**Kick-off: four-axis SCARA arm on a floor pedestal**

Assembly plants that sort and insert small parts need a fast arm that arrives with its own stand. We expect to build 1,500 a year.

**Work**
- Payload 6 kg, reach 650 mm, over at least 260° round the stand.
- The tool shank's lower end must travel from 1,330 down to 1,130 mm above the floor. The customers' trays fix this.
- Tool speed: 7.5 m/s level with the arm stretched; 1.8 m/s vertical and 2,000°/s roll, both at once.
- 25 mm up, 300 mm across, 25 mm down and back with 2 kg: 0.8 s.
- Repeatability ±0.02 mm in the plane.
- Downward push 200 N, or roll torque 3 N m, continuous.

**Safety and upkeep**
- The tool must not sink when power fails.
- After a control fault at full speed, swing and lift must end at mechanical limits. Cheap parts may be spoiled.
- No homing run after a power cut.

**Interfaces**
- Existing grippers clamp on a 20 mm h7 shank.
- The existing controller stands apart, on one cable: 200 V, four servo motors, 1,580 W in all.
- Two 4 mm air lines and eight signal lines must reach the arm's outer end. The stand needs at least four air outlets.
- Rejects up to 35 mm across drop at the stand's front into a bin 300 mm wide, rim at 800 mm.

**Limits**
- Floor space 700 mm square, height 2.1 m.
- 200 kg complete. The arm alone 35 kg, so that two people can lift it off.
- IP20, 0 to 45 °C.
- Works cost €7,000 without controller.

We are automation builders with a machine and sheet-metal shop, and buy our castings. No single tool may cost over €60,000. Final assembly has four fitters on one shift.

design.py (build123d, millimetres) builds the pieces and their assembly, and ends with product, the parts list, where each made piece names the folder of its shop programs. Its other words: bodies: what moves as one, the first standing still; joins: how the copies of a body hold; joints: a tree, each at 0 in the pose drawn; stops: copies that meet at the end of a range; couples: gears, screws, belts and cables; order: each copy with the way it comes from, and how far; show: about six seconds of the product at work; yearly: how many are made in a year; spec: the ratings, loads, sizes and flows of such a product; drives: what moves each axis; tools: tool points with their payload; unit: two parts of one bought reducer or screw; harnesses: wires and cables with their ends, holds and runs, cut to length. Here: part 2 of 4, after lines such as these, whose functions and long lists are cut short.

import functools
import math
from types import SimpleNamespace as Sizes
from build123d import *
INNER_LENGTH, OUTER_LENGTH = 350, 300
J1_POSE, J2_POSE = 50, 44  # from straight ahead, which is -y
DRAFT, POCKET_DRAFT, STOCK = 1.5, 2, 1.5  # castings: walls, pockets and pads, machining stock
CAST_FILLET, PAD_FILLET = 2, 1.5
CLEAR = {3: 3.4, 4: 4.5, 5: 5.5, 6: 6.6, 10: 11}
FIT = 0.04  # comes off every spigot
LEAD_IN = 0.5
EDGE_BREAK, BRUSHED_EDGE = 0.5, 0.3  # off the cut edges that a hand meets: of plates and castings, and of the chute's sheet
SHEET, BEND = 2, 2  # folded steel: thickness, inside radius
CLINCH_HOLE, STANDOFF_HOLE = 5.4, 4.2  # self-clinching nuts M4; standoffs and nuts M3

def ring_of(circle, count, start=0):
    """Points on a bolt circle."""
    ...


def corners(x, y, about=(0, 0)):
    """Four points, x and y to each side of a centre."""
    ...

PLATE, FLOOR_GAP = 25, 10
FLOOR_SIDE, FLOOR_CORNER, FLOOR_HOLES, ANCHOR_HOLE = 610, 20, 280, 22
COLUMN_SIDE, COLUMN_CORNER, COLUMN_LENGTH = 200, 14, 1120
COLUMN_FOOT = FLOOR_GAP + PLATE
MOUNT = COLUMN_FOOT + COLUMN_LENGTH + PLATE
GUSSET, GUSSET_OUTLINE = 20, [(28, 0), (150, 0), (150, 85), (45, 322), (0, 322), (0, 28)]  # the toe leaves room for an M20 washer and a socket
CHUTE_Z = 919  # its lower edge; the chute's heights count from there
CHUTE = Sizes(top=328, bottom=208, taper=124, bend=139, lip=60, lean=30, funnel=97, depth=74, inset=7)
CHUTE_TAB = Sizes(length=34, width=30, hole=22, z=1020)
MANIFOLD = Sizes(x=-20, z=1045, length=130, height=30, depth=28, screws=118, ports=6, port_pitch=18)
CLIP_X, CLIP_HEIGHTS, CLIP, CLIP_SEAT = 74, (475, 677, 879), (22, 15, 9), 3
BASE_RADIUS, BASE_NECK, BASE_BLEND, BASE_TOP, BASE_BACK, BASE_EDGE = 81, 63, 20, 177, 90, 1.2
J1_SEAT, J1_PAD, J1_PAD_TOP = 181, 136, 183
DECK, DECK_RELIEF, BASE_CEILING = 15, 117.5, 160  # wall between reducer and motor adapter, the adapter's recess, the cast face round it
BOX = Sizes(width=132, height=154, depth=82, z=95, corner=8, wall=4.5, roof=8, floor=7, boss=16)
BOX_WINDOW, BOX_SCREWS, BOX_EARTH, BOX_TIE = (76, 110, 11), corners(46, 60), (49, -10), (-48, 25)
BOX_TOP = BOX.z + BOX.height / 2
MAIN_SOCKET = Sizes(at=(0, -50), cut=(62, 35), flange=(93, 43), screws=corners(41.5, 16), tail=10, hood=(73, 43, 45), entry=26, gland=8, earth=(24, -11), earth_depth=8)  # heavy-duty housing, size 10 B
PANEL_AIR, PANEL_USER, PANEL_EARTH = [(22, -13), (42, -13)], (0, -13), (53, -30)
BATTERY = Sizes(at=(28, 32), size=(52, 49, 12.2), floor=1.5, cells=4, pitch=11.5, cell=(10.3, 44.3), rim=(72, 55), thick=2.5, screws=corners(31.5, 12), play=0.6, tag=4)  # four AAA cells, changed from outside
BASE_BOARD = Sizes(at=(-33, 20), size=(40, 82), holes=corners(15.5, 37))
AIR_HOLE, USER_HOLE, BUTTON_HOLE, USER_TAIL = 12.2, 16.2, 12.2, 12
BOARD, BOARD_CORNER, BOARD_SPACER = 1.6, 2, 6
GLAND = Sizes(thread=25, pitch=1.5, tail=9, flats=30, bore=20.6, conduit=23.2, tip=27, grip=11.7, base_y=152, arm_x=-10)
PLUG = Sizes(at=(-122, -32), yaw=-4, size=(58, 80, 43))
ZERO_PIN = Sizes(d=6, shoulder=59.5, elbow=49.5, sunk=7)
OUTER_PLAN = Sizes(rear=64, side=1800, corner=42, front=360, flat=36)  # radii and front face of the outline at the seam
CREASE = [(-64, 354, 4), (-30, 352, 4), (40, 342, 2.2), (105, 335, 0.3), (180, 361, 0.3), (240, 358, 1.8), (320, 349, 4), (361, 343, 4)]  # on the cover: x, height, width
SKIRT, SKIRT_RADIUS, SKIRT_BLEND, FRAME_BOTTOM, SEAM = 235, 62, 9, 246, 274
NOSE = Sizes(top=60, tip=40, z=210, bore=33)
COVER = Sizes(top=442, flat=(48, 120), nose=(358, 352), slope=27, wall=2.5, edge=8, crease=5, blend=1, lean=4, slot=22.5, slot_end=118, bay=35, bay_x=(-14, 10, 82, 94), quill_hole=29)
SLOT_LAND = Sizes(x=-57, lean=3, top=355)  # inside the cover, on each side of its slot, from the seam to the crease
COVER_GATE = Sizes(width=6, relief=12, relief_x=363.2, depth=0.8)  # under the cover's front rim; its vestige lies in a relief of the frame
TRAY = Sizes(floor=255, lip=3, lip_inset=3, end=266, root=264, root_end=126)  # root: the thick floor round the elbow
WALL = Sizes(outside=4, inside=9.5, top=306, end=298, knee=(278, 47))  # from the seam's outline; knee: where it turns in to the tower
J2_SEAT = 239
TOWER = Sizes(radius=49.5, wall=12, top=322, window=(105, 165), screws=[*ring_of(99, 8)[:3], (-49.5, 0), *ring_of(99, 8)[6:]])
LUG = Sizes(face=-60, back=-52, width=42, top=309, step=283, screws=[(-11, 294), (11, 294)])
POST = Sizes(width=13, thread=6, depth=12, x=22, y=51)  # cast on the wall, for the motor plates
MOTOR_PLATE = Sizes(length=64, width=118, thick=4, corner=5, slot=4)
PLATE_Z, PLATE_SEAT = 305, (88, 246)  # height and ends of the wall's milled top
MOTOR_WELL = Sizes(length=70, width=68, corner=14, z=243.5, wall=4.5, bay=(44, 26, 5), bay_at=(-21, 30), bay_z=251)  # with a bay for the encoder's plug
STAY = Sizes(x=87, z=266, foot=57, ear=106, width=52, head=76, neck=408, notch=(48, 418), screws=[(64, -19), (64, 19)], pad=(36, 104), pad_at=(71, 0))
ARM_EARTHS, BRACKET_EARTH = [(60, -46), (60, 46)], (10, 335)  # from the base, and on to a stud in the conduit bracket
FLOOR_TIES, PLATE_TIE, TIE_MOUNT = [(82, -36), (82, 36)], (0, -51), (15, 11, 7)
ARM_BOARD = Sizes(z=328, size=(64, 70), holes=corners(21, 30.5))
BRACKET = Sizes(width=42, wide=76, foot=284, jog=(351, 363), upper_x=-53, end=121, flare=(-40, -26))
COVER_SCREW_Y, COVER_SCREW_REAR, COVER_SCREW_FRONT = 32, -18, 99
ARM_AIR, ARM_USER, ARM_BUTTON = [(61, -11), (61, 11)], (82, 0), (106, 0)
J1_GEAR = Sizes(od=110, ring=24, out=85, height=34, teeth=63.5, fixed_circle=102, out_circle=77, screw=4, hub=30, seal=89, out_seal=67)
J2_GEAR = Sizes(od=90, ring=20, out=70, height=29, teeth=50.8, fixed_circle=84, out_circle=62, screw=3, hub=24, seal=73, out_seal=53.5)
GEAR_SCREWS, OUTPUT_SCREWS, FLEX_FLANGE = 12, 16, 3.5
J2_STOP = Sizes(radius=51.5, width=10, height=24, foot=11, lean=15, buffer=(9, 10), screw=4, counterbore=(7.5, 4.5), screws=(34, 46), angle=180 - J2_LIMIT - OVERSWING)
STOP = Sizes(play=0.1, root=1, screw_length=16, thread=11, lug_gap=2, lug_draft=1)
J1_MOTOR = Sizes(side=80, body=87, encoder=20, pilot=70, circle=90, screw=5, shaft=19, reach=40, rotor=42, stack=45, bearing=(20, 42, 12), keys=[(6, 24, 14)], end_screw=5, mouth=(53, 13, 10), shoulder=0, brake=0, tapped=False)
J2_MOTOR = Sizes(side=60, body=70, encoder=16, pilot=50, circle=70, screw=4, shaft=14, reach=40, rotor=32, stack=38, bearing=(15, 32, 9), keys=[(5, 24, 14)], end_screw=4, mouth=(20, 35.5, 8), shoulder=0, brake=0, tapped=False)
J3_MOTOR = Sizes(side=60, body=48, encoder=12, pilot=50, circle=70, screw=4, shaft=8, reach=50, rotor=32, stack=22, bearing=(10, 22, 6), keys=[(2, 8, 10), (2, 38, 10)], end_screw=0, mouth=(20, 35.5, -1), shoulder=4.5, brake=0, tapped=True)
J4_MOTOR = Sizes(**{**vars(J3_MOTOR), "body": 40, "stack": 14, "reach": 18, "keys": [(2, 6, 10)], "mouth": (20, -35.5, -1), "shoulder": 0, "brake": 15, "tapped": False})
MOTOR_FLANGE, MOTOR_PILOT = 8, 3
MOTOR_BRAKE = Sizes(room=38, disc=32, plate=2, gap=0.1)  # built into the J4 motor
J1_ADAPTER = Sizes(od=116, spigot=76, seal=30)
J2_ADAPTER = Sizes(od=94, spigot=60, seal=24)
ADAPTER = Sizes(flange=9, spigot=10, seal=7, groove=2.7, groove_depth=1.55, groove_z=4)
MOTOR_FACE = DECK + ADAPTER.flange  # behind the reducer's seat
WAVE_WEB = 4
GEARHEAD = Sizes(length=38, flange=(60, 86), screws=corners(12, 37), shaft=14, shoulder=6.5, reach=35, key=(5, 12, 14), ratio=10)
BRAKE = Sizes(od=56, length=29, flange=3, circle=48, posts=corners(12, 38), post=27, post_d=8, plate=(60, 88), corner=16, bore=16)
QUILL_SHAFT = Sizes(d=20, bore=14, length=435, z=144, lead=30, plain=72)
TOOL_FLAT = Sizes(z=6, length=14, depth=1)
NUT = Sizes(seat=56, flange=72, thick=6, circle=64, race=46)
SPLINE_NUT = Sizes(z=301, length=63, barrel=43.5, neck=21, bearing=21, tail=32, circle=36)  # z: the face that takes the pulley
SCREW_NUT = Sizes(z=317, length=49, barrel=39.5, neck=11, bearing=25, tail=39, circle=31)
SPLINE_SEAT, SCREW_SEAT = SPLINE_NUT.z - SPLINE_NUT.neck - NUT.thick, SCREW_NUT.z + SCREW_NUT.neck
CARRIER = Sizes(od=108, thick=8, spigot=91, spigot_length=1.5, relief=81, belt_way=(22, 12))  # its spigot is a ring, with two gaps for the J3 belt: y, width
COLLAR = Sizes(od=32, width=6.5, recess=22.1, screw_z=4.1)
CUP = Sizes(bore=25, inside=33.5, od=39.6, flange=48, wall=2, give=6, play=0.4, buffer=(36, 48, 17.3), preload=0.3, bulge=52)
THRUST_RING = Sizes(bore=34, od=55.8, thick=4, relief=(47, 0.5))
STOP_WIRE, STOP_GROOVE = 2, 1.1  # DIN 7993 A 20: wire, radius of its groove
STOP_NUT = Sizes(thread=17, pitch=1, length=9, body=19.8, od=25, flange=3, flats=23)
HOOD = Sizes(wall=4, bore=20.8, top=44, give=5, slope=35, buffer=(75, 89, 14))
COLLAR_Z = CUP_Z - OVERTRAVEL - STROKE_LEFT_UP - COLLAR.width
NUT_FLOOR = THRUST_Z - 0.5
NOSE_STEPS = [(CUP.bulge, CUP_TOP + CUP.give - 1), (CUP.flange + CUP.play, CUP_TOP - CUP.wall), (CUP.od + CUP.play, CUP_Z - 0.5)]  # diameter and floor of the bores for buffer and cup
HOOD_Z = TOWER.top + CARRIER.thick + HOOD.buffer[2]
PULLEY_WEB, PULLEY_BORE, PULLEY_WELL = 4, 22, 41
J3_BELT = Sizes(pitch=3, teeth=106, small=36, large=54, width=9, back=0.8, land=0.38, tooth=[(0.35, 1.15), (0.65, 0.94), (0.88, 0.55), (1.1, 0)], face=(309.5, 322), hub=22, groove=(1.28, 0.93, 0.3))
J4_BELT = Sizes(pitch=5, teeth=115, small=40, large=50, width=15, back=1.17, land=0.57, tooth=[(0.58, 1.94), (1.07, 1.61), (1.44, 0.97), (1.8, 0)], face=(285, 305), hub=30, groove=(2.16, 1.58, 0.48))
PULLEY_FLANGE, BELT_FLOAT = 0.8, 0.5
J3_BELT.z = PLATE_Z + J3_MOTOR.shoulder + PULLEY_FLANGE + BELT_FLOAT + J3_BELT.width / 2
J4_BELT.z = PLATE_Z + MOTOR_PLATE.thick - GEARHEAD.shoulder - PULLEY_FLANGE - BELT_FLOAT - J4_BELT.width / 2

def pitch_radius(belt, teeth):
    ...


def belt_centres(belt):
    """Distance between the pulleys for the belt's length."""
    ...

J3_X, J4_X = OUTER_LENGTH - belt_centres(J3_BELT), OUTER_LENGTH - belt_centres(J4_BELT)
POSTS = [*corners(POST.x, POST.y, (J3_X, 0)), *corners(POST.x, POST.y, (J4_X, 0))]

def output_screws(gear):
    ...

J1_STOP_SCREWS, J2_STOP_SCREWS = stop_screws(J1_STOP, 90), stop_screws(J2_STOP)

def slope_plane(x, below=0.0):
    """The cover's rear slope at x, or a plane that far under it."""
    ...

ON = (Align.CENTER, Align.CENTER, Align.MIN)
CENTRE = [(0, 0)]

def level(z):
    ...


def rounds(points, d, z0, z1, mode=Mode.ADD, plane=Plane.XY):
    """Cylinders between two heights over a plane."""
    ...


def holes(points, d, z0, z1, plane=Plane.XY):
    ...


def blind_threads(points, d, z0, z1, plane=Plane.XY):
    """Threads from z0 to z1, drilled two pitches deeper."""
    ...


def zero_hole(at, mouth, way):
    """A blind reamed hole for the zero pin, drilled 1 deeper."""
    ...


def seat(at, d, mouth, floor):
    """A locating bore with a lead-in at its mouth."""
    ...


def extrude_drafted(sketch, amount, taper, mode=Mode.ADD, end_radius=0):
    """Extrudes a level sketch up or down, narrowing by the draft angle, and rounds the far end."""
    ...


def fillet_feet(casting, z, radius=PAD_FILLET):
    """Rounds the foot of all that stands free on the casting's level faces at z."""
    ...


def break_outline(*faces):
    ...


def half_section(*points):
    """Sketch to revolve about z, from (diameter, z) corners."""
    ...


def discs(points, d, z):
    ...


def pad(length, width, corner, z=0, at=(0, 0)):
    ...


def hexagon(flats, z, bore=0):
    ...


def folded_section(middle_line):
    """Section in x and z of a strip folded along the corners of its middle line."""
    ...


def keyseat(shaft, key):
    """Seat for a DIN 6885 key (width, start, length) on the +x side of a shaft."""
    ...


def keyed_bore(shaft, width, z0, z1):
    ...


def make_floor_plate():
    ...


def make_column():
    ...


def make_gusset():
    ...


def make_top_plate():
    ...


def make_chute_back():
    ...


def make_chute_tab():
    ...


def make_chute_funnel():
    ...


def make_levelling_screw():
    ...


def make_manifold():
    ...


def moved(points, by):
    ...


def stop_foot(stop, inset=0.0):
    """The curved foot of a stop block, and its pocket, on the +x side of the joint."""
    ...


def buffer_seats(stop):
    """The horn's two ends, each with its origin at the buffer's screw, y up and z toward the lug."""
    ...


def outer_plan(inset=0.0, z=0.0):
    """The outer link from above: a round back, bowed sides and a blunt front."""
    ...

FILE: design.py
def cover_ring(place):
    """The outline with each point moved by place(crease height, crease width) -> (inset, z)."""
    seam = outer_plan().wire()
    back, points = seam.param_at_point((-OUTER_PLAN.rear, 0, 0)), []
    for k in range(40):
        u = (back + k / 40) % 1
        point, normal = seam @ u, (seam % u).cross(Vector(0, 0, 1))
        inward = normal if normal.dot(seam.center() - point) > 0 else -normal
        (x0, z0, w0), (x1, z1, w1) = next(rows for rows in zip(CREASE, CREASE[1:]) if point.X < rows[1][0])
        share = (point.X - x0) / (x1 - x0)
        inset, height = place(z0 + share * (z1 - z0), w0 + share * (w1 - w0))
        points.append(point + inward * inset + Vector(0, 0, height))
    return Wire([Edge.make_spline(points, periodic=True, parameters=list(range(41)))])


def drafted(height, angle=DRAFT):
    return height * math.tan(math.radians(angle))


def cover_flank(z, w, wall):
    """(inset, height) up the cover's side, where its crease lies at z and is w wide. Three points round each bend of the crease, to R3 or more."""
    c, drop, step = COVER, 0.4 * wall, wall + drafted(z - SEAM)
    line = [Vector(wall, SEAM), Vector(step, z - drop), Vector(step + w, z + c.crease - drop), Vector(step + w + drafted(c.top + 8 - z, c.lean), c.top + 8)]
    points = line[:1]
    for before, corner, after in zip(line, line[1:], line[2:]):
        start, end = (corner + (other - corner).normalized() * c.blend for other in (before, after))
        points += [start, (start + end + corner * 2) / 4, end]
    return [(p.X, p.Y) for p in points + line[-1:]]


@functools.cache
def cover_body(wall=0.0):
    """The cover as a solid, or with wall the room inside it."""
    c = COVER
    rings = [cover_ring(lambda z, w: cover_flank(z, w, wall)[k]) for k in range(8)]
    bands = [Shell.make_loft(rings[first:last + 1], ruled=last == first + 1).face() for first, last in ((0, 1), (1, 3), (3, 4), (4, 6), (6, 7))]
    run, fall = c.nose[0] - c.flat[1], c.top - c.nose[1]
    crown = (run ** 2 + fall ** 2) / (2 * fall)
    tail = slope_plane(-80, wall).origin
    ridge = (c.flat[0] + drafted(wall, c.slope / 2), c.top - wall)
    with BuildPart() as body:
        add(Solid(Shell([Face(rings[0]), *bands, Face(rings[-1])])))
        with BuildSketch(Plane.XZ) as side:
            with BuildLine():
                bow = CenterArc((c.flat[1], c.top - crown), crown - wall, 90, -46)
                Polyline(bow @ 1, ((bow @ 1).X, SEAM - 5), (tail.X, SEAM - 5), (tail.X, tail.Z), ridge, bow @ 0)
            make_face()
            fillet(side.vertices().sort_by_distance((*ridge, 0))[0], 12 - wall)
        extrude(amount=100, both=True, mode=Mode.INTERSECT)
        roof_edges = [e for f in body.faces() if f.geom_type != GeomType.BSPLINE for e in f.edges()]
        fillet([e for e in roof_edges if e.center().Z > SEAM + 1 and e.geom_type != GeomType.LINE], c.edge - wall)
    return body.part


def shut_off_plane():
    """The faces of the two lands beside the cover's slot; the mould's halves shut on each other between them."""
    return Plane((SLOT_LAND.x, 0, SEAM), z_dir=(1, 0, -drafted(1, SLOT_LAND.lean)))


def slot_lands():
    with BuildPart() as lands:
        extrude_drafted(discs(CENTRE, 2 * (OUTER_PLAN.rear - COVER.wall) + 1, SEAM), SLOT_LAND.top - SEAM, DRAFT)
        split(bisect_by=shut_off_plane(), keep=Keep.BOTTOM)
    return lands.part


@functools.cache
def cover_openings():
    """The slot for the conduit bracket, and the holes for the quill and the front screws."""
    c = COVER
    narrow = c.slot + drafted(c.top + 1 - SEAM, 0.6)
    side = list(zip((-c.slot_end, *c.bay_x, c.slot_end), (narrow, narrow, c.bay, c.bay, narrow, narrow)))
    with BuildPart() as openings:
        with BuildSketch(level(c.top + 1)) as slot:  # it widens between the cover's cheeks, round the user panel
            Polygon(*[(x, -y) for x, y in side], *side[::-1], align=None)
            fillet(slot.vertices(), 6)
        extrude_drafted(slot.sketch, SEAM - c.top - 1, 0.6)
        extrude_drafted(discs([(OUTER_LENGTH, 0)], c.quill_hole + 1, 410), -35, 1)
        rounds([(COVER_SCREW_FRONT, side * COVER_SCREW_Y) for side in (-1, 1)], 5, c.top - 4, c.top + 1)
    return openings.part


def make_arm_cover():
    with BuildPart() as cover:
        add(cover_body())
        add(cover_body(COVER.wall), mode=Mode.SUBTRACT)
        add(slot_lands())
        add(cover_openings(), mode=Mode.SUBTRACT)
        holes(ring_of(2 * COVER_SCREW_Y, 2, 90), 5, 1, -COVER.wall - 1, slope_plane(COVER_SCREW_REAR))
    return cover.part


def skirt_rim():
    return SKIRT_RADIUS - drafted(FRAME_BOTTOM - SKIRT)


def skirt_blend():
    """The cove from the skirt's front into the frame's underside; it runs out toward the flanks."""
    foot, low = SKIRT_RADIUS - 0.5, FRAME_BOTTOM - SKIRT_BLEND
    with BuildPart() as cove:
        with BuildSketch(Plane.XZ):
            with BuildLine():
                arc = CenterArc((foot + SKIRT_BLEND, low), SKIRT_BLEND, 90, 90)
                Polyline(arc @ 1, (0, low), (0, FRAME_BOTTOM), arc @ 0)
            make_face()
        revolve(axis=Axis.Z)
        extrude_drafted(outer_plan(2.7, FRAME_BOTTOM), -SKIRT_BLEND, POCKET_DRAFT, Mode.INTERSECT)
    return cove.part


def frame_room():
    """The room between the walls, which the die's upper half forms."""
    t, w, far = TRAY, WALL, OUTER_LENGTH
    ahead = (Align.MIN, Align.CENTER)
    with BuildSketch(level(w.top)) as plan:
        add(outer_plan(w.inside))
        with Locations((w.knee[0], 0)):
            Rectangle(far, far, align=ahead, mode=Mode.SUBTRACT)
            Rectangle(w.end + 10 - w.knee[0], 2 * w.knee[1], align=ahead)
        fillet(plan.vertices().group_by(Axis.X)[-2], 3)
    with BuildSketch(level(t.floor)) as posts:
        with Locations(*[(x, y + math.copysign(POST.width, y)) for x, y in POSTS]):
            SlotCenterToCenter(2 * POST.width, POST.width + 2 * drafted(w.top - t.floor), rotation=90)
    with BuildSketch(level(t.floor)) as root:
        with Locations((t.root_end - far, 0)):
            Rectangle(far, far, align=ahead)
    with BuildSketch(level(t.floor)) as nose:
        with Locations((t.end, 0)):
            Rectangle(far, far, align=ahead)
        with Locations((OUTER_LENGTH, 0)):
            Circle(TOWER.radius + TOWER.wall / 2 + 2.5)
        fillet([v for v in nose.vertices() if abs(v.Y) < far / 4], 4)
    with BuildPart() as room:
        extrude_drafted(plan.sketch, t.floor - w.top, DRAFT)
        extrude_drafted(posts.sketch, w.top - t.floor, DRAFT, Mode.SUBTRACT)
        fillet([e for e in room.edges(Select.NEW) if e.bounding_box().size.Z > 1], 3)
        extrude_drafted(root.sketch, t.root - t.floor, 30, Mode.SUBTRACT)
        fillet(room.edges().filter_by(Axis.Y).filter_by_position(Axis.X, 0, t.root_end + 1).filter_by(lambda e: e.length > POST.y), 4)
        fillet([e for e in room.edges() if e.bounding_box().max.Z < t.root + 0.1 and not (e.geom_type == GeomType.LINE and e.length > POST.y)], CAST_FILLET)
        extrude_drafted(nose.sketch, SEAM + t.lip - t.floor, POCKET_DRAFT, Mode.SUBTRACT)
    return room.part


@functools.cache
def outer_frame_casting():
    t, quill, lip_top = TRAY, (OUTER_LENGTH, 0), SEAM + TRAY.lip
    with BuildPart() as frame:
        extrude_drafted(outer_plan(0, SEAM), FRAME_BOTTOM - SEAM, DRAFT)
        fillet(frame.edges().group_by(Axis.Z)[0], 1)
        extrude_drafted(outer_plan(t.lip_inset, SEAM), t.lip, 5)  # lip that locates the cover
        with BuildSketch(level(lip_top)) as wall:
            add(outer_plan(WALL.outside))
            with Locations((WALL.end, 0)):
                Rectangle(200, 200, align=(Align.MIN, Align.CENTER), mode=Mode.SUBTRACT)
            fillet(wall.vertices().group_by(Axis.X)[-1], 4)
        extrude_drafted(wall.sketch, WALL.top - lip_top, DRAFT)
        add(frame_room(), mode=Mode.SUBTRACT)
        # Skirt over the elbow, cone round the quill
        extrude_drafted(discs(CENTRE, 2 * SKIRT_RADIUS, FRAME_BOTTOM), SKIRT - STOCK - FRAME_BOTTOM, DRAFT)
        with Locations((*quill, NOSE.z)):
            Cone(NOSE.tip / 2, NOSE.top / 2, FRAME_BOTTOM - NOSE.z, align=ON)
        fillet(frame.edges().group_by(Axis.Z)[0], 3)
        fillet(frame.edges().filter_by(GeomType.CIRCLE).sort_by_distance((*quill, FRAME_BOTTOM))[0], CAST_FILLET)
        add(skirt_blend())
        # Nut tower: a wall round the front and a pillar between the belts' runs
        with BuildSketch(level(lip_top)) as tower:
            with Locations(quill):
                Circle(TOWER.radius + TOWER.wall / 2)
                Circle(TOWER.radius - TOWER.wall / 2, mode=Mode.SUBTRACT)
                for side in (-1, 1):
                    Polygon((0, 0), *[ring_of(200, 1, side * a)[0] for a in TOWER.window[::side]], align=None, mode=Mode.SUBTRACT)
            fillet([v for v in tower.vertices() if abs(v.Y) > 1], 3)
        extrude_drafted(tower.sketch, TOWER.top + STOCK - lip_top, DRAFT)
        extrude_drafted(discs([quill], NOSE.bore - 2 * STOCK, NOSE.z), NUT_FLOOR - NOSE.z, POCKET_DRAFT, Mode.SUBTRACT)
        # Well of the J2 adapter; pad for the stay, the earth screws and the tie mounts
        extrude_drafted(pad(*STAY.pad, 6, t.root, STAY.pad_at), STAY.z + 1 - t.root, 5)
        fillet_feet(frame, t.root)
        extrude_drafted(discs(CENTRE, J2_ADAPTER.od - 1, t.root), J2_SEAT + DECK + STOCK - t.root, POCKET_DRAFT, Mode.SUBTRACT, CAST_FILLET)
        # Well of the J3 motor, and the blister under it
        w, blister = MOTOR_WELL, FRAME_BOTTOM - MOTOR_WELL.z + MOTOR_WELL.wall
        extrude_drafted(pad(w.length + 3 * blister, w.width + 3 * blister, w.corner + 1.5 * blister, FRAME_BOTTOM, (J3_X, 0)), -blister, 50, end_radius=3)
        extrude_drafted(pad(w.length, w.width, w.corner, lip_top, (J3_X, 0)), w.z - lip_top, POCKET_DRAFT, Mode.SUBTRACT, CAST_FILLET)
        extrude_drafted(Pos(J3_X, 0) * pad(*w.bay, lip_top, w.bay_at), w.bay_z - lip_top, POCKET_DRAFT, Mode.SUBTRACT, CAST_FILLET)
        # Lug for the conduit bracket
        with BuildSketch(level(t.floor)) as lug:
            Circle(SKIRT_RADIUS + 1)
            with Locations((LUG.back + 0.5, 0)):
                Rectangle(20, LUG.width + 2, align=(Align.MAX, Align.CENTER), mode=Mode.INTERSECT)
            fillet(lug.vertices(), 2)
        extrude_drafted(lug.sketch, LUG.top - t.floor, 1)
    return frame.part


def plate_seat(side, inset=0.0):
    """What is milled off the top of one wall and its posts."""
    start, end = PLATE_SEAT
    return pad(end - start - 2 * inset, 30 - 2 * inset, 10.5 - inset, PLATE_Z, ((start + end) / 2, side * (POST.y + 3)))


def make_outer_frame():
    quill, deck = (OUTER_LENGTH, 0), J2_SEAT + DECK
    with BuildPart() as frame:
        add(outer_frame_casting())
        split(bisect_by=level(TOWER.top), keep=Keep.BOTTOM)
        # Elbow
        face = 2 * (skirt_rim() - EDGE_BREAK)  # the skirt is faced, and its edge broken
        revolve(half_section((0, SKIRT), (face, SKIRT), (face + 2, SKIRT + 1), (face + 2, SKIRT - 2 * STOCK), (0, SKIRT - 2 * STOCK)), Axis.Z, mode=Mode.SUBTRACT)
        seat((0, 0), J2_GEAR.od, SKIRT, J2_SEAT)
        holes(CENTRE, J2_ADAPTER.od + 2, deck, TRAY.root)
        seat((0, 0), J2_ADAPTER.spigot, deck, J2_SEAT)
        holes(ring_of(J2_GEAR.fixed_circle, GEAR_SCREWS, 15), J2_GEAR.screw, J2_SEAT, deck)
        holes(ring_of(J2_GEAR.fixed_circle, 4), J2_MOTOR.screw, J2_SEAT, deck)
        extrude(Pos(0, 0, SKIRT) * stop_foot(J2_STOP), amount=J2_STOP.foot, dir=(0, 0, 1), mode=Mode.SUBTRACT)
        blind_threads(J2_STOP_SCREWS, J2_STOP.screw, SKIRT, SKIRT + J2_STOP.foot + STOP.thread)
        zero_hole((0, ZERO_PIN.elbow), SKIRT, 1)
        # Quill
        holes([quill], CARRIER.spigot, TOWER.top, TOWER.top - CARRIER.spigot_length - 0.5)
        holes([quill], NUT.flange + 4, SEAM + TRAY.lip, SPLINE_SEAT)
        seat(quill, NUT.seat, SPLINE_SEAT, NUT_FLOOR)
        for d, floor in NOSE_STEPS:
            holes([quill], d, SPLINE_SEAT, floor)
        seat(quill, NOSE.bore, NOSE.z, SPLINE_SEAT)
        blind_threads(moved(ring_of(NUT.circle, 6), quill), 4, SPLINE_SEAT, SPLINE_SEAT - 11.5)
        blind_threads(moved(TOWER.screws, quill), 4, TOWER.top, TOWER.top - 9.5)
        # Motors and stay
        for side in (-1, 1):
            extrude(plate_seat(side), amount=WALL.top - PLATE_Z, mode=Mode.SUBTRACT)
        blind_threads(POSTS, POST.thread, PLATE_Z, PLATE_Z - POST.depth)
        extrude(pad(STAY.pad[0] + 2, STAY.pad[1] + 2, 6.5, STAY.z, STAY.pad_at), amount=2, mode=Mode.SUBTRACT)
        blind_threads([*STAY.screws, *ARM_EARTHS, *FLOOR_TIES], 4, STAY.z, STAY.z - 7.2)
        # Seam: a chamfer takes off the die's flash, and a relief lies under the cover's gate
        break_outline(frame.faces().filter_by(Plane.XY).sort_by_distance((OUTER_PLAN.front, 0, SEAM))[0])
        with BuildSketch(level(SEAM)):
            with Locations((COVER_GATE.relief_x, 0)):
                SlotCenterToCenter(COVER_GATE.width, COVER_GATE.relief, rotation=90)
        extrude(amount=-COVER_GATE.depth, mode=Mode.SUBTRACT)
        # Face for the conduit bracket
        with Locations((LUG.face, 0, LUG.step)):
            Box(10, 2 * LUG.width, 30, align=(Align.MAX, Align.CENTER, Align.MIN), mode=Mode.SUBTRACT)
        holes(LUG.screws, 4, LUG.face, LUG.back + 1, Plane.YZ)
    return frame.part


def bracket_line():
    """Middle line of the conduit bracket: up the arm's back, then under the cover's slope and crown."""
    b, below = BRACKET, COVER.wall + SHEET / 2
    ridge = (COVER.flat[0] + drafted(below, COVER.slope / 2), COVER.top - below)
    back = LUG.face - SHEET / 2
    return [(back, b.foot), (back, b.jog[0]), (b.upper_x, b.jog[1]), (b.upper_x, ridge[1] - drafted(ridge[0] - b.upper_x, COVER.slope)), ridge, (b.end, ridge[1])]


def make_conduit_bracket():
    b, top = BRACKET, COVER.top - COVER.wall
    flare = (b.flare[1] - b.flare[0]) / math.cos(math.radians(COVER.slope))
    with BuildPart() as bracket:
        extrude(folded_section(bracket_line()), amount=b.wide / 2, both=True)
        with BuildSketch(slope_plane(b.flare[0])):  # narrow down the back
            Polygon((-150, b.width / 2), (0, b.width / 2), (flare, b.wide / 2), (-150, b.wide / 2), align=None)
            mirror(about=Plane.XZ)
        extrude(amount=150, both=True, mode=Mode.SUBTRACT)
        holes(LUG.screws, CLEAR[4], LUG.face, LUG.face - SHEET, Plane.YZ)
        holes([BRACKET_EARTH], 4, LUG.face, LUG.face - SHEET, Plane.YZ)  # the sheet round the earth stud is masked for coating
        holes(CENTRE, GLAND.thread + 0.4, 0, -SHEET, slope_plane(GLAND.arm_x, COVER.wall))
        holes(ring_of(2 * COVER_SCREW_Y, 2, 90), CLINCH_HOLE, 0, -SHEET, slope_plane(COVER_SCREW_REAR, COVER.wall))
        holes([(COVER_SCREW_FRONT, side * COVER_SCREW_Y) for side in (-1, 1)], 5, top, top - SHEET)
        holes(ARM_AIR, AIR_HOLE, top, top - SHEET)
        holes([ARM_USER], USER_HOLE, top, top - SHEET)
        holes([ARM_BUTTON], BUTTON_HOLE, top, top - SHEET)
    return bracket.part


def stay_line():
    top = COVER.top - COVER.wall - 1.5 * SHEET
    return [(STAY.foot, STAY.z + SHEET / 2), (STAY.x, STAY.z + SHEET / 2), (STAY.x, top), (STAY.ear, top)]


def make_panel_stay():
    s = STAY
    with BuildPart() as stay:
        extrude(folded_section(stay_line()), amount=s.head / 2, both=True)
        with BuildSketch(Plane.YZ):
            Polygon((s.width / 2, s.z), (s.head / 2, s.z), (s.head / 2, s.neck), (s.width / 2, s.neck - 8), align=None)
            Polygon((0, s.notch[1]), (s.notch[0] / 2, s.notch[1]), (s.notch[0] / 2, COVER.top), (0, COVER.top), align=None)
            mirror(about=Plane.YZ)
        extrude(amount=s.ear, dir=(1, 0, 0), mode=Mode.SUBTRACT)
        holes(s.screws, CLEAR[4], s.z, s.z + SHEET)
        holes([(COVER_SCREW_FRONT, side * COVER_SCREW_Y) for side in (-1, 1)], CLINCH_HOLE, s.notch[1], COVER.top)
        holes(moved(ARM_BOARD.holes, (0, ARM_BOARD.z)), STANDOFF_HOLE, s.x - SHEET, s.x + SHEET, Plane.YZ)
    return stay.part


# ================================================================ strain wave units: z = 0 is the seat, the output looks up
def make_flexspline(gear):
    cup, flange_in = gear.teeth - 0.4, gear.out - 1
    with BuildPart() as hat:  # its fine teeth are drawn smooth
        revolve(half_section((flange_in, 0), (gear.od - FIT, 0), (gear.od - FIT, FLEX_FLANGE), (flange_in, FLEX_FLANGE), (flange_in, 2), (cup + 3, 2), (cup, 3.5), (cup, gear.height - 1),
                             (cup - 1.8, gear.height - 1), (cup - 1.8, 3), (cup + 2, 1.1), (flange_in, 1.1)), Axis.Z)
        revolve(half_section((gear.seal - 0.6, 0), (gear.seal + 3.6, 0), (gear.seal + 3.6, 1.15), (gear.seal - 0.6, 1.15)), Axis.Z, mode=Mode.SUBTRACT)
        holes(ring_of(gear.fixed_circle, GEAR_SCREWS, 15), CLEAR[gear.screw], 0, FLEX_FLANGE)
    return hat.part


def make_bearing_outer_ring(gear):
    bore, mid = gear.out + 1, (gear.ring + FLEX_FLANGE) / 2
    with BuildPart() as ring:
        revolve(half_section((bore, FLEX_FLANGE), (gear.od - FIT, FLEX_FLANGE), (gear.od - FIT, gear.ring), (bore, gear.ring), (bore, mid + 3.55), (bore + 7.1, mid), (bore, mid - 3.55)), Axis.Z)
        holes(ring_of(gear.fixed_circle, GEAR_SCREWS, 15), CLEAR[gear.screw], 0, gear.ring)
    return ring.part


def make_bearing_inner_ring(gear):
    bore, mid = gear.teeth + 3, (gear.ring + FLEX_FLANGE) / 2
    with BuildPart() as ring:  # the crossed rollers are drawn as its ridge
        revolve(half_section((bore, FLEX_FLANGE + 1), (gear.out, FLEX_FLANGE + 1), (gear.out, mid - 4), (gear.out + 8, mid), (gear.out, mid + 4), (gear.out, gear.ring), (bore, gear.ring)), Axis.Z)
    return ring.part


def make_circular_spline(gear):
    top, seal = gear.height, gear.out_seal
    with BuildPart() as ring:
        revolve(half_section((gear.teeth, gear.ring), (gear.out - FIT, gear.ring), (gear.out - FIT, top), (seal + 3.6, top), (seal + 3.6, top - 1.15), (seal - 0.6, top - 1.15), (seal - 0.6, top), (gear.teeth, top)), Axis.Z)
        holes(output_screws(gear), gear.screw, gear.ring, top)
    return ring.part


def make_wave_generator(gear, motor):
    cam, top, shaft_end = gear.teeth - 2.3, gear.height - 1.5, motor.reach - MOTOR_FACE
    with BuildPart() as plug:  # its ellipse, whose major axis is 2% longer, is drawn round
        revolve(half_section((0, -1), (gear.hub, -1), (gear.hub, top - 8), (cam, top - 8), (cam, top), (cam - 4, top), (cam - 4, top - 4), (cam - 12, top - 4), (cam - 12, top), (0, top)), Axis.Z)
        with Locations(*[(x, y, top - 4) for x, y in ring_of(cam - 8, 23)]):
            Sphere(1.9)
        keyed_bore(motor.shaft, motor.keys[0][0], -1, shaft_end)
        holes(CENTRE, CLEAR[motor.end_screw], shaft_end, top)
        holes(CENTRE, 12, shaft_end + WAVE_WEB, top)
    return plug.part


def adapter_section(adapter, motor):
    """Outside and bore of a motor adapter, from the spigot's end to the motor's face; z = 0 lies on the deck."""
    a, spigot = ADAPTER, adapter.spigot - FIT
    outside = [(spigot - 1.2, a.spigot), (spigot, a.spigot - 1.5), (spigot, 0), (adapter.od, 0), (adapter.od, -a.flange)]
    pilot_floor = MOTOR_PILOT + 0.5 - a.flange
    bore = [(adapter.seal + 1, a.spigot), (adapter.seal, a.spigot - 1), (adapter.seal, a.spigot - a.seal), (motor.shaft + 4, a.spigot - a.seal),
            (motor.shaft + 4, pilot_floor), (motor.pilot, pilot_floor), (motor.pilot, LEAD_IN - a.flange), (motor.pilot + 2 * LEAD_IN, -a.flange)]
    return outside, bore


def make_adapter(adapter, gear, motor):
    a = ADAPTER
    outside, bore = adapter_section(adapter, motor)
    root = adapter.spigot - 2 * a.groove_depth
    with BuildPart() as disc:
        revolve(half_section(*outside, *bore[::-1]), Axis.Z)
        revolve(half_section((root, a.groove_z), (adapter.od, a.groove_z), (adapter.od, a.groove_z + a.groove), (root, a.groove_z + a.groove)), Axis.Z, mode=Mode.SUBTRACT)
        holes(ring_of(gear.fixed_circle, 4), CLEAR[motor.screw], 0, -a.flange)
        holes(ring_of(motor.circle, 4, 45), motor.screw, 0, -a.flange)
    return disc.part


def make_j1_adapter():
    return make_adapter(J1_ADAPTER, J1_GEAR, J1_MOTOR)


def make_j2_adapter():
    return make_adapter(J2_ADAPTER, J2_GEAR, J2_MOTOR)


def make_shaft_seal(shaft, od):
    with BuildPart() as seal:  # as fitted: it is sold 0.2 larger than its bore
        revolve(half_section((od, 0), (od, ADAPTER.seal), (od - 2.5, ADAPTER.seal), (od - 2.5, 1.5), (shaft + 4, 1.5), (shaft + 3, 6), (shaft, 5.5), (shaft, 4.5), (shaft + 1.5, 0)), Axis.Z)
    return seal.part


# ================================================================ servo motors: z = 0 is the flange's face, the shaft looks up
def motor_socket(motor, power):
    """Mouth of the power or the encoder socket; both look toward +x, on J1 straight at the window to the cable box."""
    x, y, behind = motor.mouth
    return (x, y, 10 - motor.body) if power else (x, -y, -motor.body - motor.brake - behind)


def socket_block(mouth):
    with Locations(mouth):
        Box(13, 11, 11, align=(Align.MAX, Align.CENTER, Align.CENTER))


def motor_bearings(motor):
    """z of the lower face of each rotor bearing."""
    return [-1 - motor.bearing[2], 1 - motor.body]


def make_motor_case(motor):
    m, (bore, od, width) = motor, motor.bearing
    with BuildPart() as case:
        with BuildSketch() as square:
            Rectangle(m.side, m.side)
            Circle(m.circle / 2 + 6, mode=Mode.INTERSECT)
        extrude(amount=-m.body)
        with BuildSketch(level(-MOTOR_FLANGE)):  # flutes for the screws
            with Locations(*corners(m.side / 2, m.side / 2)):
                RectangleRounded(m.side - m.circle / math.sqrt(2) + 2.2 * m.screw, m.side - m.circle / math.sqrt(2) + 2.2 * m.screw, m.screw)
        extrude(amount=-m.body, mode=Mode.SUBTRACT)
        rounds(CENTRE, m.pilot - FIT, 0, MOTOR_PILOT)
        socket_block(motor_socket(m, True))
        holes(ring_of(m.circle, 4, 45), m.screw if m.tapped else CLEAR[m.screw], 0, -MOTOR_FLANGE)
        holes(CENTRE, bore + 2, MOTOR_PILOT, -m.body)
        holes(CENTRE, od, -1, 1 - m.body)
        holes(CENTRE, m.side - 6, -1 - width, 1 + width - m.body)
    return case.part


def make_motor_stator(motor):
    m = motor
    low, high, od, bore = -(m.body + m.stack) / 2, -(m.body - m.stack) / 2, m.side - 6, m.rotor + 1
    with BuildPart() as stator:  # laminations, with the winding's heads at both ends
        revolve(half_section((bore, low), (bore + 3, low), (bore + 3, low - 5), (od - 3, low - 5), (od - 3, low), (od, low),
                             (od, high), (od - 3, high), (od - 3, high + 5), (bore + 3, high + 5), (bore + 3, high), (bore, high)), Axis.Z)
    return stator.part


def make_motor_rotor(motor):
    m, (bore, _, width) = motor, motor.bearing
    with BuildPart() as rotor:
        rounds(CENTRE, m.shaft, 0, m.reach)
        rounds(CENTRE, bore - FIT, m.shoulder, -m.body)
        rounds(CENTRE, bore + 4, -1.05 - width, 1.05 + width - m.body)
        rounds(CENTRE, m.rotor, -(m.body - m.stack) / 2, -(m.body + m.stack) / 2)  # magnets
        rounds(CENTRE, 6, -m.body, -m.body - m.brake - 5)
        rounds(CENTRE, 30, -m.body - m.brake - 5, -m.body - m.brake - 6)  # code disc
        for key in m.keys:
            keyseat(m.shaft, key)
        if m.end_screw:
            holes(CENTRE, m.end_screw, m.reach, m.reach - 14)
    return rotor.part


def motor_tail(motor, z):
    with BuildSketch(level(z)) as octagon:
        Rectangle(motor.side, motor.side)
        chamfer(octagon.vertices(), 0.3 * motor.side)
    return octagon.sketch


def make_encoder(motor):
    face = -motor.body - motor.brake
    with BuildPart() as encoder:
        extrude(motor_tail(motor, face), amount=-motor.encoder)
        socket_block(motor_socket(motor, False))
        holes(CENTRE, 40, face, face - 7)
    return encoder.part


def make_motor_brake_body():
    m, b = J4_MOTOR, MOTOR_BRAKE
    with BuildPart() as body:  # friction plate, room for disc and armature, coil
        extrude(motor_tail(m, -m.body), amount=-m.brake)
        holes(CENTRE, b.room, -m.body - b.plate, -m.body - 3 * b.plate - b.gap)
        holes(CENTRE, 12, -m.body, -m.body - m.brake)
    return body.part


def make_gearhead_housing():
    g, m = GEARHEAD, J4_MOTOR
    with BuildPart() as housing:
        extrude(pad(*g.flange, 16), amount=-MOTOR_FLANGE)
        rounds(CENTRE, m.side - 2, 0, -g.length)
        rounds(CENTRE, m.pilot - FIT, 0, MOTOR_PILOT)
        extrude(pad(m.side, m.side, 4, -g.length), amount=10)
        holes(g.screws, CLEAR[4], 0, -MOTOR_FLANGE)
        holes(ring_of(m.circle, 4, 45), m.screw, -g.length, 10 - g.length)
        holes(CENTRE, m.pilot, -g.length, MOTOR_PILOT + 0.5 - g.length)
        holes(CENTRE, 46, -g.length, -10)  # ring gear
        holes(CENTRE, 20, -10, MOTOR_PILOT)  # output bearings
    return housing.part


def make_gearhead_carrier():
    g = GEARHEAD
    with BuildPart() as carrier:
        revolve(half_section((0, -17), (42, -17), (42, -10.05), (20 - FIT, -10.05), (20 - FIT, MOTOR_PILOT + 0.05), (23, MOTOR_PILOT + 0.05), (23, g.shoulder), (g.shaft, g.shoulder), (g.shaft, g.reach), (0, g.reach)), Axis.Z)
        rounds(ring_of(30, 3), 15.5, -17, -27)  # planets and sun are plain rounds, not to the ratio
        keyseat(g.shaft, g.key)
    return carrier.part


def make_gearhead_sun():
    with BuildPart() as sun:
        rounds(CENTRE, 14, 4 - GEARHEAD.length, -17.5)
        keyed_bore(J4_MOTOR.shaft, J4_MOTOR.keys[0][0], 4 - GEARHEAD.length, J4_MOTOR.reach - GEARHEAD.length)
    return sun.part


def make_brake_body():
    b = BRAKE
    with BuildPart() as body:
        rounds(CENTRE, b.od, 8.15, b.length)
        rounds(ring_of(b.circle, 3), 5.5, 0, 9)
        holes(CENTRE, b.bore, 0, b.length)
        holes(ring_of(b.circle, 3), 3.2, 0, b.length)
    return body.part


def make_brake_flange():
    with BuildPart() as plate:  # the brake's own hardened and ground friction face, on which its maker sets the air gap
        add(make_ring(BRAKE.bore, BRAKE.od, BRAKE.flange))
        holes(ring_of(BRAKE.circle, 3), 3.2, 0, BRAKE.flange)
    return plate.part


def make_brake_armature():
    with BuildPart() as armature:
        rounds(CENTRE, BRAKE.od - 1, 5, 8)
        holes(CENTRE, BRAKE.bore, 5, 8)
        holes(ring_of(BRAKE.circle, 3), 5.6, 5, 8)
    return armature.part


def make_brake_disc():
    with BuildPart() as disc:
        rounds(CENTRE, 40.5, 0, 5)
        rounds(CENTRE, 14, 0, 10)
        keyed_bore(J3_MOTOR.shaft, J3_MOTOR.keys[1][0], 0, 10)
    return disc.part


def make_motor_plate(screws, d):
    p = MOTOR_PLATE
    with BuildPart() as plate:
        with BuildSketch():
            RectangleRounded(p.length, p.width, p.corner)
            with Locations(*corners(POST.x, POST.y)):  # slots: the drive is pulled back with a spring balance to tension its belt
                SlotCenterToCenter(p.slot, CLEAR[POST.thread], mode=Mode.SUBTRACT)
        extrude(amount=p.thick)
        holes(CENTRE, J3_MOTOR.pilot + 0.3, 0, p.thick)
        holes(screws, d, 0, p.thick)
    return plate.part


def make_j3_motor_plate():
    with BuildPart() as plate:
        add(make_motor_plate(BRAKE.posts, 4))
        holes(ring_of(J3_MOTOR.circle, 4, 45), CLEAR[4], 0, MOTOR_PLATE.thick)
    return plate.part


def make_j4_motor_plate():
    return make_motor_plate([*GEARHEAD.screws, PLATE_TIE], 4)


def make_brake_plate():
    with BuildPart() as plate:
        extrude(pad(*BRAKE.plate, BRAKE.corner), amount=MOTOR_PLATE.thick)
        holes(CENTRE, BRAKE.bore, 0, MOTOR_PLATE.thick)
        holes(BRAKE.posts, CLEAR[4], 0, MOTOR_PLATE.thick)
        holes(ring_of(BRAKE.circle, 3), 3, 0, MOTOR_PLATE.thick)
    return plate.part


def make_brake_post():
    return make_ring(CLEAR[4], BRAKE.post_d, BRAKE.post)

# ================================================================ belts and pulleys
def belt_point(belt, s, h):
    """The point s along the loop, clockwise from the top of the small pulley, and h outside the pitch line."""
    r1, r2, centres = pitch_radius(belt, belt.small), pitch_radius(belt, belt.large), belt_centres(belt)
    a = math.asin((r1 - r2) / centres)
    run, wrap = centres * math.cos(a), r2 * (math.pi - 2 * a)
    if s < run:
        return (r1 + h) * math.sin(a) + s * math.cos(a), (r1 + h) * math.cos(a) - s * math.sin(a)
    if s < run + wrap:
        t = math.pi / 2 - a - (s - run) / r2
        return centres + (r2 + h) * math.cos(t), (r2 + h) * math.sin(t)
    if s < 2 * run + wrap:
        s -= run + wrap
        return centres + (r2 + h) * math.sin(a) - s * math.cos(a), -(r2 + h) * math.cos(a) - s * math.sin(a)
    t = a - math.pi / 2 - (s - 2 * run - wrap) / r1
    return (r1 + h) * math.cos(t), (r1 + h) * math.sin(t)


def groove_angle(belt, large):
    """Where a tooth of the belt lies on a pulley, as the smallest turn from +x."""
    teeth = [belt_point(belt, (k + 0.5) * belt.pitch, 0) for k in range(belt.teeth)]
    x, y = max(teeth) if large else min(teeth)
    return math.degrees(math.atan2(y, x - large * belt_centres(belt))) % (360 / (belt.large if large else belt.small))


def make_belt(belt):
    tooth = [(-u, depth) for u, depth in belt.tooth[::-1]] + belt.tooth
    centres = belt_centres(belt)
    r1, r2 = (pitch_radius(belt, n) + belt.back for n in (belt.small, belt.large))
    x1, y1 = belt_point(belt, 0, belt.back)
    x2, y2 = centres + x1 * r2 / r1, y1 * r2 / r1
    with BuildPart() as loop:
        with BuildLine() as back:
            Line((x1, y1), (x2, y2))
            ThreePointArc((x2, y2), (centres + r2, 0), (x2, -y2))
            Line((x2, -y2), (x1, -y1))
            ThreePointArc((x1, -y1), (-r1, 0), (x1, y1))
        teeth = Wire.make_polygon([belt_point(belt, (k + 0.5) * belt.pitch + u, -belt.land - depth) for k in range(belt.teeth) for u, depth in tooth])
        extrude(Face(back.wire(), [teeth]), amount=belt.width, dir=(0, 0, 1))
    return loop.part


def pulley_teeth(belt, teeth):
    """The section of an HTD pulley: round grooves and rounded tips."""
    tip, (depth, root, corner) = pitch_radius(belt, teeth) - belt.land, belt.groove
    with BuildSketch() as section:
        Circle(tip)
        with PolarLocations(tip, teeth):
            SlotOverall(2 * depth, 2 * root, mode=Mode.SUBTRACT)
        fillet([v for v in section.vertices() if math.hypot(v.X, v.Y) > tip - 0.01], corner)
    return section.sketch


def make_motor_pulley(belt, shaft, key):
    """z = 0 is the middle of the belt; the hub looks up."""
    r, half = pitch_radius(belt, belt.small), belt.width / 2 + BELT_FLOAT
    with BuildPart() as pulley:
        extrude(level(-half) * pulley_teeth(belt, belt.small), amount=2 * half)
        rounds(CENTRE, 2 * r + 4, -half, -half - PULLEY_FLANGE)
        rounds(CENTRE, 2 * r + 4, half, half + PULLEY_FLANGE)
        rounds(CENTRE, belt.hub, half, half + 9)
        keyed_bore(shaft, key, -half - 1, half + 9)
        holes([(0, half + 5)], 4, 0, belt.hub / 2, Plane.XZ)
    return pulley.part


def make_nut_pulley(belt, nut, way):
    """z = 0 is the nut's face; way: 1 if the nut stands above it."""
    low, high = (z - nut.z for z in belt.face)
    with BuildPart() as pulley:
        extrude(level(low) * pulley_teeth(belt, belt.large), amount=high - low)
        seat((0, 0), nut.barrel, high if way > 0 else low, 0)
        holes(CENTRE, PULLEY_BORE, low, high)
        holes(CENTRE, PULLEY_WELL, -way * PULLEY_WEB, -way * 20)
        holes(ring_of(nut.circle, 6), CLEAR[5], 0, -way * PULLEY_WEB)
    return pulley.part


def make_screw_nut_pulley():
    return make_nut_pulley(J3_BELT, SCREW_NUT, 1)


def make_spline_nut_pulley():
    return make_nut_pulley(J4_BELT, SPLINE_NUT, -1)


# ================================================================ quill
SPLINE_ROWS = [p for start in (70, 110) for p in ring_of(QUILL_SHAFT.d + 1.4, 2, start)]


def make_quill():
    q, neck = QUILL_SHAFT, QUILL_SHAFT.length - STOP_NUT.length
    turn = Helix(q.lead, q.lead, q.d / 2 + 0.8, mode=Mode.PRIVATE)
    with BuildPart() as groove:
        with BuildSketch(Plane.XZ):
            with Locations((q.d / 2 + 0.8, 0)):
                Circle(2)
        sweep(path=turn, is_frenet=True)
    with BuildPart() as quill:  # the lower end is the tool seat, 20 h7; the upper is turned down and threaded for the stop nut
        revolve(half_section((q.bore, 0), (q.d - 1, 0), (q.d, LEAD_IN), (q.d, neck - 0.3), (q.d - 0.6, neck), (STOP_NUT.thread, neck),
                             (STOP_NUT.thread, q.length - LEAD_IN), (STOP_NUT.thread - 1, q.length), (q.bore, q.length)), Axis.Z)
        for z in range(q.plain + q.lead, neck + 2, q.lead):
            with Locations(Location((0, 0, z), (0, 0, 30))):
                add(groove.part, mode=Mode.SUBTRACT)
        holes(SPLINE_ROWS, 3, q.plain, q.length)
        with Locations((0, 0, COLLAR_Z + STOP_WIRE / 2 - q.z)):
            Torus((q.d - STOP_WIRE) / 2 + STOP_GROOVE, STOP_GROOVE, mode=Mode.SUBTRACT)
        with Locations((q.d / 2, 0, TOOL_FLAT.z)):  # a sunk flat: the tool's set screw clocks on it and hangs on its ledge, and J4 is zeroed by it
            Box(2 * TOOL_FLAT.depth, q.d, TOOL_FLAT.length, align=ON, mode=Mode.SUBTRACT)
    return quill.part


def make_rotary_nut(nut, splined):
    """z = 0 is the face that takes the pulley."""
    end = nut.neck + nut.bearing
    with BuildPart() as body:
        rounds(CENTRE, nut.barrel - FIT, 0, nut.neck)
        rounds(CENTRE, NUT.race - 0.1, nut.neck, end)
        rounds(CENTRE, nut.tail, end, nut.length)
        with Locations((0, 0, nut.neck + 5), (0, 0, end - 5)):  # the two rows of balls
            Torus(NUT.race / 2, 2)
        holes(CENTRE, QUILL_SHAFT.d + 0.1, 0, nut.length)
        holes(ring_of(nut.circle, 6), 5, 0, 10)
        if splined:
            rounds(SPLINE_ROWS, 2.9, 5, nut.length - 5)
    return body.part


def make_nut_flange(nut):
    end = nut.neck + nut.bearing
    with BuildPart() as ring:
        revolve(half_section((NUT.race, nut.neck), (NUT.flange - FIT, nut.neck), (NUT.flange - FIT, nut.neck + NUT.thick), (NUT.seat - FIT, nut.neck + NUT.thick), (NUT.seat - FIT, end), (NUT.race, end)), Axis.Z)
        with Locations((0, 0, nut.neck + 5), (0, 0, end - 5)):
            Torus(NUT.race / 2, 2.05, mode=Mode.SUBTRACT)
        holes(ring_of(NUT.circle, 6), CLEAR[4], nut.neck, nut.neck + NUT.thick)
    return ring.part


def carrier_section():
    """Outside and bore of the nut carrier from the top down; z = 0 lies on the tower."""
    c, floor = CARRIER, SCREW_SEAT - TOWER.top
    outside = [(c.od - 1, c.thick), (c.od, c.thick - LEAD_IN), (c.od, 0), (c.spigot - FIT, 0), (c.spigot - FIT, 0.4 - c.spigot_length), (c.spigot - FIT - 0.8, -c.spigot_length)]
    bore = [(NUT.flange + 1, c.thick), (NUT.flange, c.thick - LEAD_IN), (NUT.flange, floor), (NUT.seat, floor), (NUT.seat, 0), (c.relief, 0), (c.relief, -c.spigot_length)]
    return outside, bore


def make_nut_carrier():
    outside, bore = carrier_section()
    with BuildPart() as carrier:
        revolve(half_section(*outside, *bore[::-1]), Axis.Z)
        with Locations(*ring_of(2 * CARRIER.belt_way[0], 2, 90)):
            Box(CARRIER.od / 2, CARRIER.belt_way[1], CARRIER.spigot_length, align=(Align.MAX, Align.CENTER, Align.MAX), mode=Mode.SUBTRACT)
        holes(TOWER.screws, CLEAR[4], 0, CARRIER.thick)
        holes(ring_of(NUT.circle, 6), 4, -CARRIER.spigot_length, CARRIER.thick)
    return carrier.part


def make_stop_collar():
    with BuildPart() as collar:
        add(make_ring(QUILL_SHAFT.d + FIT, COLLAR.od, COLLAR.width))
        holes(CENTRE, COLLAR.recess, 0, STOP_WIRE)
        holes([(0, COLLAR.screw_z)], 3, -COLLAR.od, COLLAR.od, Plane.YZ)  # two M3 set screws keep it down on the ring
    return collar.part


def cup_section():
    """Outside of the stop cup from the bottom up, and its bore from the top down; z = 0 is the face that the collar meets."""
    c, top = CUP, CUP.wall + CUP.give
    outside = [(c.od - 2 * LEAD_IN, 0), (c.od, LEAD_IN), (c.od, top - c.wall), (c.flange, top - c.wall), (c.flange, top)]
    bore = [(c.inside + 0.6, top), (c.inside, top - 0.3), (c.inside, c.wall), (c.bore, c.wall), (c.bore, 0)]
    return outside, bore


def make_stop_cup():
    outside, bore = cup_section()
    with BuildPart() as cup:
        revolve(half_section(*outside, *bore), Axis.Z)
    return cup.part


def make_thrust_ring():
    t, (relief, depth) = THRUST_RING, THRUST_RING.relief
    with BuildPart() as ring:  # z = 0 bears on the bearing's fixed ring; the relief clears the turning nut
        add(make_ring(t.bore, t.od, t.thick))
        holes(CENTRE, relief, 0, depth)
    return ring.part


def make_lower_quill_buffer():
    return make_ring(*CUP.buffer)  # urethane, 95 Shore A


def make_upper_quill_buffer():
    return make_ring(*HOOD.buffer)  # urethane, 80 Shore A


def hood_section():
    """Outside of the stop hood from the top down, and its bore from the bottom up; z = 0 lies on the buffer."""
    h, (spigot, od, _) = HOOD, HOOD.buffer
    guide, ceiling = NUT.seat + 0.2, SCREW_NUT.z + SCREW_NUT.length + h.give - HOOD_Z  # it slides on the bearing's outer ring
    top, side, room = ceiling + h.wall, guide + 2 * h.wall, SCREW_NUT.tail + 2
    outside = [(h.top, top), (side, top - drafted((side - h.top) / 2, h.slope)), (side, h.wall + 1), (side + 2, h.wall), (od, h.wall), (od, 0), (spigot - 0.5, 0), (spigot - 0.5, -1)]
    bore = [(guide + 1, -1), (guide, LEAD_IN - 1), (guide, ceiling - drafted((guide - room) / 2, h.slope)), (room, ceiling), (h.bore, ceiling), (h.bore, top)]
    return outside, bore


def make_stop_hood():
    outside, bore = hood_section()
    with BuildPart() as hood:
        revolve(half_section(*outside, *bore), Axis.Z)
    return hood.part


def make_stop_nut():
    n = STOP_NUT
    with BuildPart() as nut:
        with BuildSketch(level(n.length)):
            Circle(n.od / 2)
            Rectangle(2 * n.od, n.flats, mode=Mode.INTERSECT)
        extrude(amount=-n.flange)
        rounds(CENTRE, n.body, 0, n.length)
        holes(CENTRE, n.thread, 0, n.length)  # M17 x 1
    return nut.part


def make_stop_ring():
    with BuildPart() as ring:  # DIN 7993 A
        with BuildSketch(Plane.XZ):
            with Locations((QUILL_SHAFT.d / 2, 0)):
                Circle(STOP_WIRE / 2)
        revolve(axis=Axis.Z, revolution_arc=337)
    return ring.part


# ================================================================ standard parts
def make_ring(bore, od, length):
    with BuildPart() as ring:
        rounds(CENTRE, od, 0, length)
        holes(CENTRE, bore, 0, length)
    return ring.part


@functools.cache
def make_cap_screw(d, length):
    head, key = {3: (5.5, 2.5), 4: (7, 3), 5: (8.5, 4), 6: (10, 5), 10: (16, 8)}[d]
    with BuildPart() as screw:  # ISO 4762
        revolve(half_section((0, -length), (0.8 * d, -length), (d, 0.1 * d - length), (d, 0), (head, 0), (head, 0.9 * d), (head - 0.2 * d, d), (0, d)), Axis.Z)
        extrude(hexagon(key, d), amount=-0.55 * d, mode=Mode.SUBTRACT)
    return screw.part


@functools.cache
def make_button_screw(d, length):
    head, high, key = {3: (5.7, 1.65, 2), 4: (7.6, 2.2, 2.5), 5: (9.5, 2.75, 3), 6: (10.5, 3.3, 4)}[d]
    with BuildPart() as screw:  # ISO 7380
        revolve(half_section((0, -length), (0.8 * d, -length), (d, 0.1 * d - length), (d, 0), (head, 0), (head, 0.2 * high), (0.8 * head, 0.65 * high), (0.48 * head, high), (0, high)), Axis.Z)
        extrude(hexagon(key, high), amount=-0.6 * high, mode=Mode.SUBTRACT)
    return screw.part


def make_holder_screw():
    with BuildPart() as screw:  # ISO 10642 M3 x 8
        revolve(half_section((0, -8), (2.4, -8), (3, -7.7), (3, -1.86), (6.72, 0), (0, 0)), Axis.Z)
        extrude(hexagon(2, 0), amount=-1.2, mode=Mode.SUBTRACT)
    return screw.part


def make_clinch_nut(d=4):
    shank, body, high = {3: (STANDOFF_HOLE, 6.3, 1.5), 4: (CLINCH_HOLE, 7.9, 2)}[d]
    with BuildPart() as nut:  # z = 0 lies on the sheet
        revolve(half_section((d, -0.9), (shank, -0.9), (shank, 0), (body, 0), (body, high), (d, high)), Axis.Z)
    return nut.part


def make_clinch_stud():
    with BuildPart() as stud:  # M4 x 10; its head lies flush in the sheet
        revolve(half_section((0, 0), (4, 0), (4, 9.5), (3.1, 10), (0, 10)), Axis.Z)
    return stud.part


def make_standoff(proud):
    return make_ring(3, STANDOFF_HOLE, SHEET + proud)


def make_set_screw(d, length):
    with BuildPart() as screw:  # ISO 4026
        revolve(half_section((0, -length), (0.7 * d, -length), (d, 0.15 * d - length), (d, 0), (0, 0)), Axis.Z)
        extrude(hexagon(d / 2, 0), amount=-0.4 * d, mode=Mode.SUBTRACT)
    return screw.part


def make_nut(d, flats, height):
    with BuildPart() as nut:
        extrude(hexagon(flats, 0, d), amount=height)
    return nut.part


def make_dowel(d, length):
    with BuildPart() as pin:
        rounds(CENTRE, d, 0, length)
        chamfer(pin.edges().filter_by(GeomType.CIRCLE), LEAD_IN)
    return pin.part


def make_key(width, length):
    with BuildPart() as key:  # DIN 6885 A; its underside lies on x = 0
        with BuildSketch(Plane.YZ):
            with Locations((0, length / 2)):
                SlotOverall(length, width, rotation=90)
        extrude(amount=width)
    return key.part


def make_o_ring(bore, cord):
    with BuildPart() as ring:
        Torus((bore + cord) / 2, cord / 2)
    return ring.part


# ================================================================ places
def at(frame, points, z=0.0, turn=Location()):
    """Places at points of a frame's level z."""
    return [frame * Pos(x, y, z) * turn for x, y in points]


FLIP = Rot(180, 0, 0)
ROBOT = Pos(0, 0, MOUNT)
INNER = ROBOT * Rot(0, 0, J1_POSE - 90)
ELBOW = INNER * Pos(INNER_LENGTH, 0, 0)
OUTER = ELBOW * Rot(0, 0, J2_POSE)
QUILL = OUTER * Pos(OUTER_LENGTH, 0, 0)
FACING_REAR = Plane((0, 0, 0), x_dir=(-1, 0, 0), z_dir=(0, 1, 0)).location
CHUTE_AT = Plane((0, -COLUMN_SIDE / 2, CHUTE_Z), x_dir=(0, 0, 1), z_dir=(0, -1, 0)).location
TABS_AT = [Plane((side * COLUMN_SIDE / 2, -COLUMN_SIDE / 2, CHUTE_TAB.z), x_dir=(0, 1, 0), z_dir=(side, 0, 0)).location for side in (-1, 1)]
MANIFOLD_AT = Pos(MANIFOLD.x, COLUMN_SIDE / 2, MANIFOLD.z) * FACING_REAR
CLIPS_AT = [Pos(CLIP_X, COLUMN_SIDE / 2, z) * FACING_REAR for z in CLIP_HEIGHTS]
BOX_AT = ROBOT * Pos(0, BASE_BACK, BOX.z) * FACING_REAR
PANEL_AT = BOX_AT * Pos(0, 0, BOX.depth)
MAIN_SOCKET_AT = PANEL_AT * Pos(*MAIN_SOCKET.at, SHEET)
PANEL_EARTH_AT, SOCKET_EARTH_AT = PANEL_AT * Pos(*PANEL_EARTH) * FLIP, MAIN_SOCKET_AT * Pos(*MAIN_SOCKET.earth, -MAIN_SOCKET.tail) * FLIP
BATTERY_AT = PANEL_AT * Pos(*BATTERY.at, SHEET + BATTERY.thick - BATTERY.size[2]) * Rot(0, 0, 90)
BATTERY_LID_AT = BATTERY_AT * Pos(0, 0, BATTERY.size[2])
BASE_BOARD_AT = PANEL_AT * Pos(*BASE_BOARD.at, -BOARD_SPACER) * Rot(0, 180, 0)
MAST_AT = ROBOT * Pos(0, 0, BOX_TOP)
PLUG_AT = ROBOT * Pos(*PLUG.at) * Rot(0, 0, PLUG.yaw)
BASE_GLAND_AT = ROBOT * Pos(0, GLAND.base_y, BOX_TOP)
ARM_GLAND_AT = OUTER * slope_plane(GLAND.arm_x, COVER.wall).location
USER_PANEL_AT = OUTER * Pos(0, 0, COVER.top - COVER.wall)
ARM_BOARD_AT = OUTER * Plane((STAY.x - SHEET / 2 - BOARD_SPACER, 0, ARM_BOARD.z), x_dir=(0, -1, 0), z_dir=(-1, 0, 0)).location
J1_AT, J1_OUT_AT = ROBOT * Pos(0, 0, J1_SEAT) * Rot(0, 0, 90), INNER * Pos(0, 0, J1_SEAT)
J2_AT, J2_OUT_AT = OUTER * Pos(0, 0, J2_SEAT) * FLIP, ELBOW * Pos(0, 0, J2_SEAT) * FLIP
J1_MOTOR_AT, J2_MOTOR_AT = J1_AT * Pos(0, 0, -MOTOR_FACE), J2_AT * Pos(0, 0, -MOTOR_FACE)
J1_STOP_AT, J2_STOP_AT = J1_AT * Pos(0, 0, J1_PAD_TOP - J1_SEAT), J2_AT * Pos(0, 0, J2_SEAT - SKIRT)
J3_AT, J4_AT = OUTER * Pos(J3_X, 0, PLATE_Z), OUTER * Pos(J4_X, 0, PLATE_Z)
J3_MOTOR_AT, J3_SHAFT_AT = J3_AT * Rot(0, 0, 180), J3_AT * Rot(0, 0, groove_angle(J3_BELT, False))
J3_PULLEY_AT = J3_SHAFT_AT * Pos(0, 0, J3_BELT.z - PLATE_Z)
BRAKE_PLATE_Z = MOTOR_PLATE.thick + BRAKE.post
BRAKE_Z = BRAKE_PLATE_Z + MOTOR_PLATE.thick + BRAKE.flange
GEARHEAD_AT = J4_AT * Pos(0, 0, MOTOR_PLATE.thick) * Rot(0, 180, 0)
J4_MOTOR_AT = GEARHEAD_AT * Pos(0, 0, -GEARHEAD.length)
J4_SHAFT_AT = J4_AT * Pos(0, 0, MOTOR_PLATE.thick) * Rot(0, 0, groove_angle(J4_BELT, False)) * FLIP
J4_PULLEY_AT = J4_SHAFT_AT * Pos(0, 0, PLATE_Z + MOTOR_PLATE.thick - J4_BELT.z)
SPLINE_AT = QUILL * Rot(0, 0, groove_angle(J4_BELT, True))
SCREW_AT = QUILL * Rot(0, 0, groove_angle(J3_BELT, True))
COLLAR_AT = SPLINE_AT * Pos(0, 0, COLLAR_Z)
EARTH_STUD_AT = OUTER * Plane.YZ.location * Pos(*BRACKET_EARTH, LUG.face)
TIES_AT = at(OUTER, FLOOR_TIES, STAY.z, Rot(0, 0, 90)) + at(J4_AT, [PLATE_TIE], MOTOR_PLATE.thick, Rot(0, 0, 90)) + at(BOX_AT, [BOX_TIE], BOX.floor)
REAR_COVER_SCREWS_AT, FRONT_COVER_SCREWS_AT = (at(OUTER * frame, ring_of(2 * COVER_SCREW_Y, 2, 90)) for frame in (slope_plane(COVER_SCREW_REAR).location, Pos(COVER_SCREW_FRONT, 0, COVER.top)))
TERMINAL, LOCK_WASHER = 0.8, 1.2  # a ring terminal and a spring washer lie under each earth screw


def up(frame, z):
    return frame * Pos(0, 0, z)


def key_at(frame, shaft, key):
    return frame * Pos(shaft / 2 - 0.6 * key[0], 0, key[1])


def hub_screw_at(frame, belt, shaft):
    return frame * Pos(0, -shaft / 2 - 6, belt.width / 2 + 5.5) * Rot(90, 0, 0)


def buffers_at(frame, stop, z=0):
    return [up(frame * end.location, z) for end in buffer_seats(stop)]


def each(places, piece):
    return [place * piece for place in places]


if __name__ == "__main__":
    assembly = Compound(children=[
        Pos(0, 0, FLOOR_GAP) * make_floor_plate(),  # Floor plate
        Pos(0, 0, COLUMN_FOOT) * make_column(),  # Column
        *each([Rot(0, 0, a) * Pos(COLUMN_SIDE / 2, GUSSET / 2, COLUMN_FOOT) * Rot(90, 0, 0) for a in (-90, 90)], make_gusset()),  # Gusset
        up(ROBOT, -PLATE) * make_top_plate(),  # Top plate
        *each(at(Location(), corners(FLOOR_HOLES, FLOOR_HOLES)), make_levelling_screw()),  # Levelling screw
        *each(at(Location(), corners(FLOOR_HOLES, FLOOR_HOLES), COLUMN_FOOT), make_nut(12, 18, 10.8)),  # Levelling locknut
        CHUTE_AT * make_chute_back(),  # Chute back
        Pos(0, -COLUMN_SIDE / 2 - SHEET - CHUTE.depth, CHUTE_Z) * FACING_REAR * make_chute_funnel(),  # Chute funnel
        *each(TABS_AT, make_chute_tab()),  # Chute tab
        *each([tab * Pos(CHUTE_TAB.hole, 0, SHEET) for tab in TABS_AT], make_button_screw(6, 10)),  # Chute screw
        MANIFOLD_AT * make_manifold(),  # Air manifold
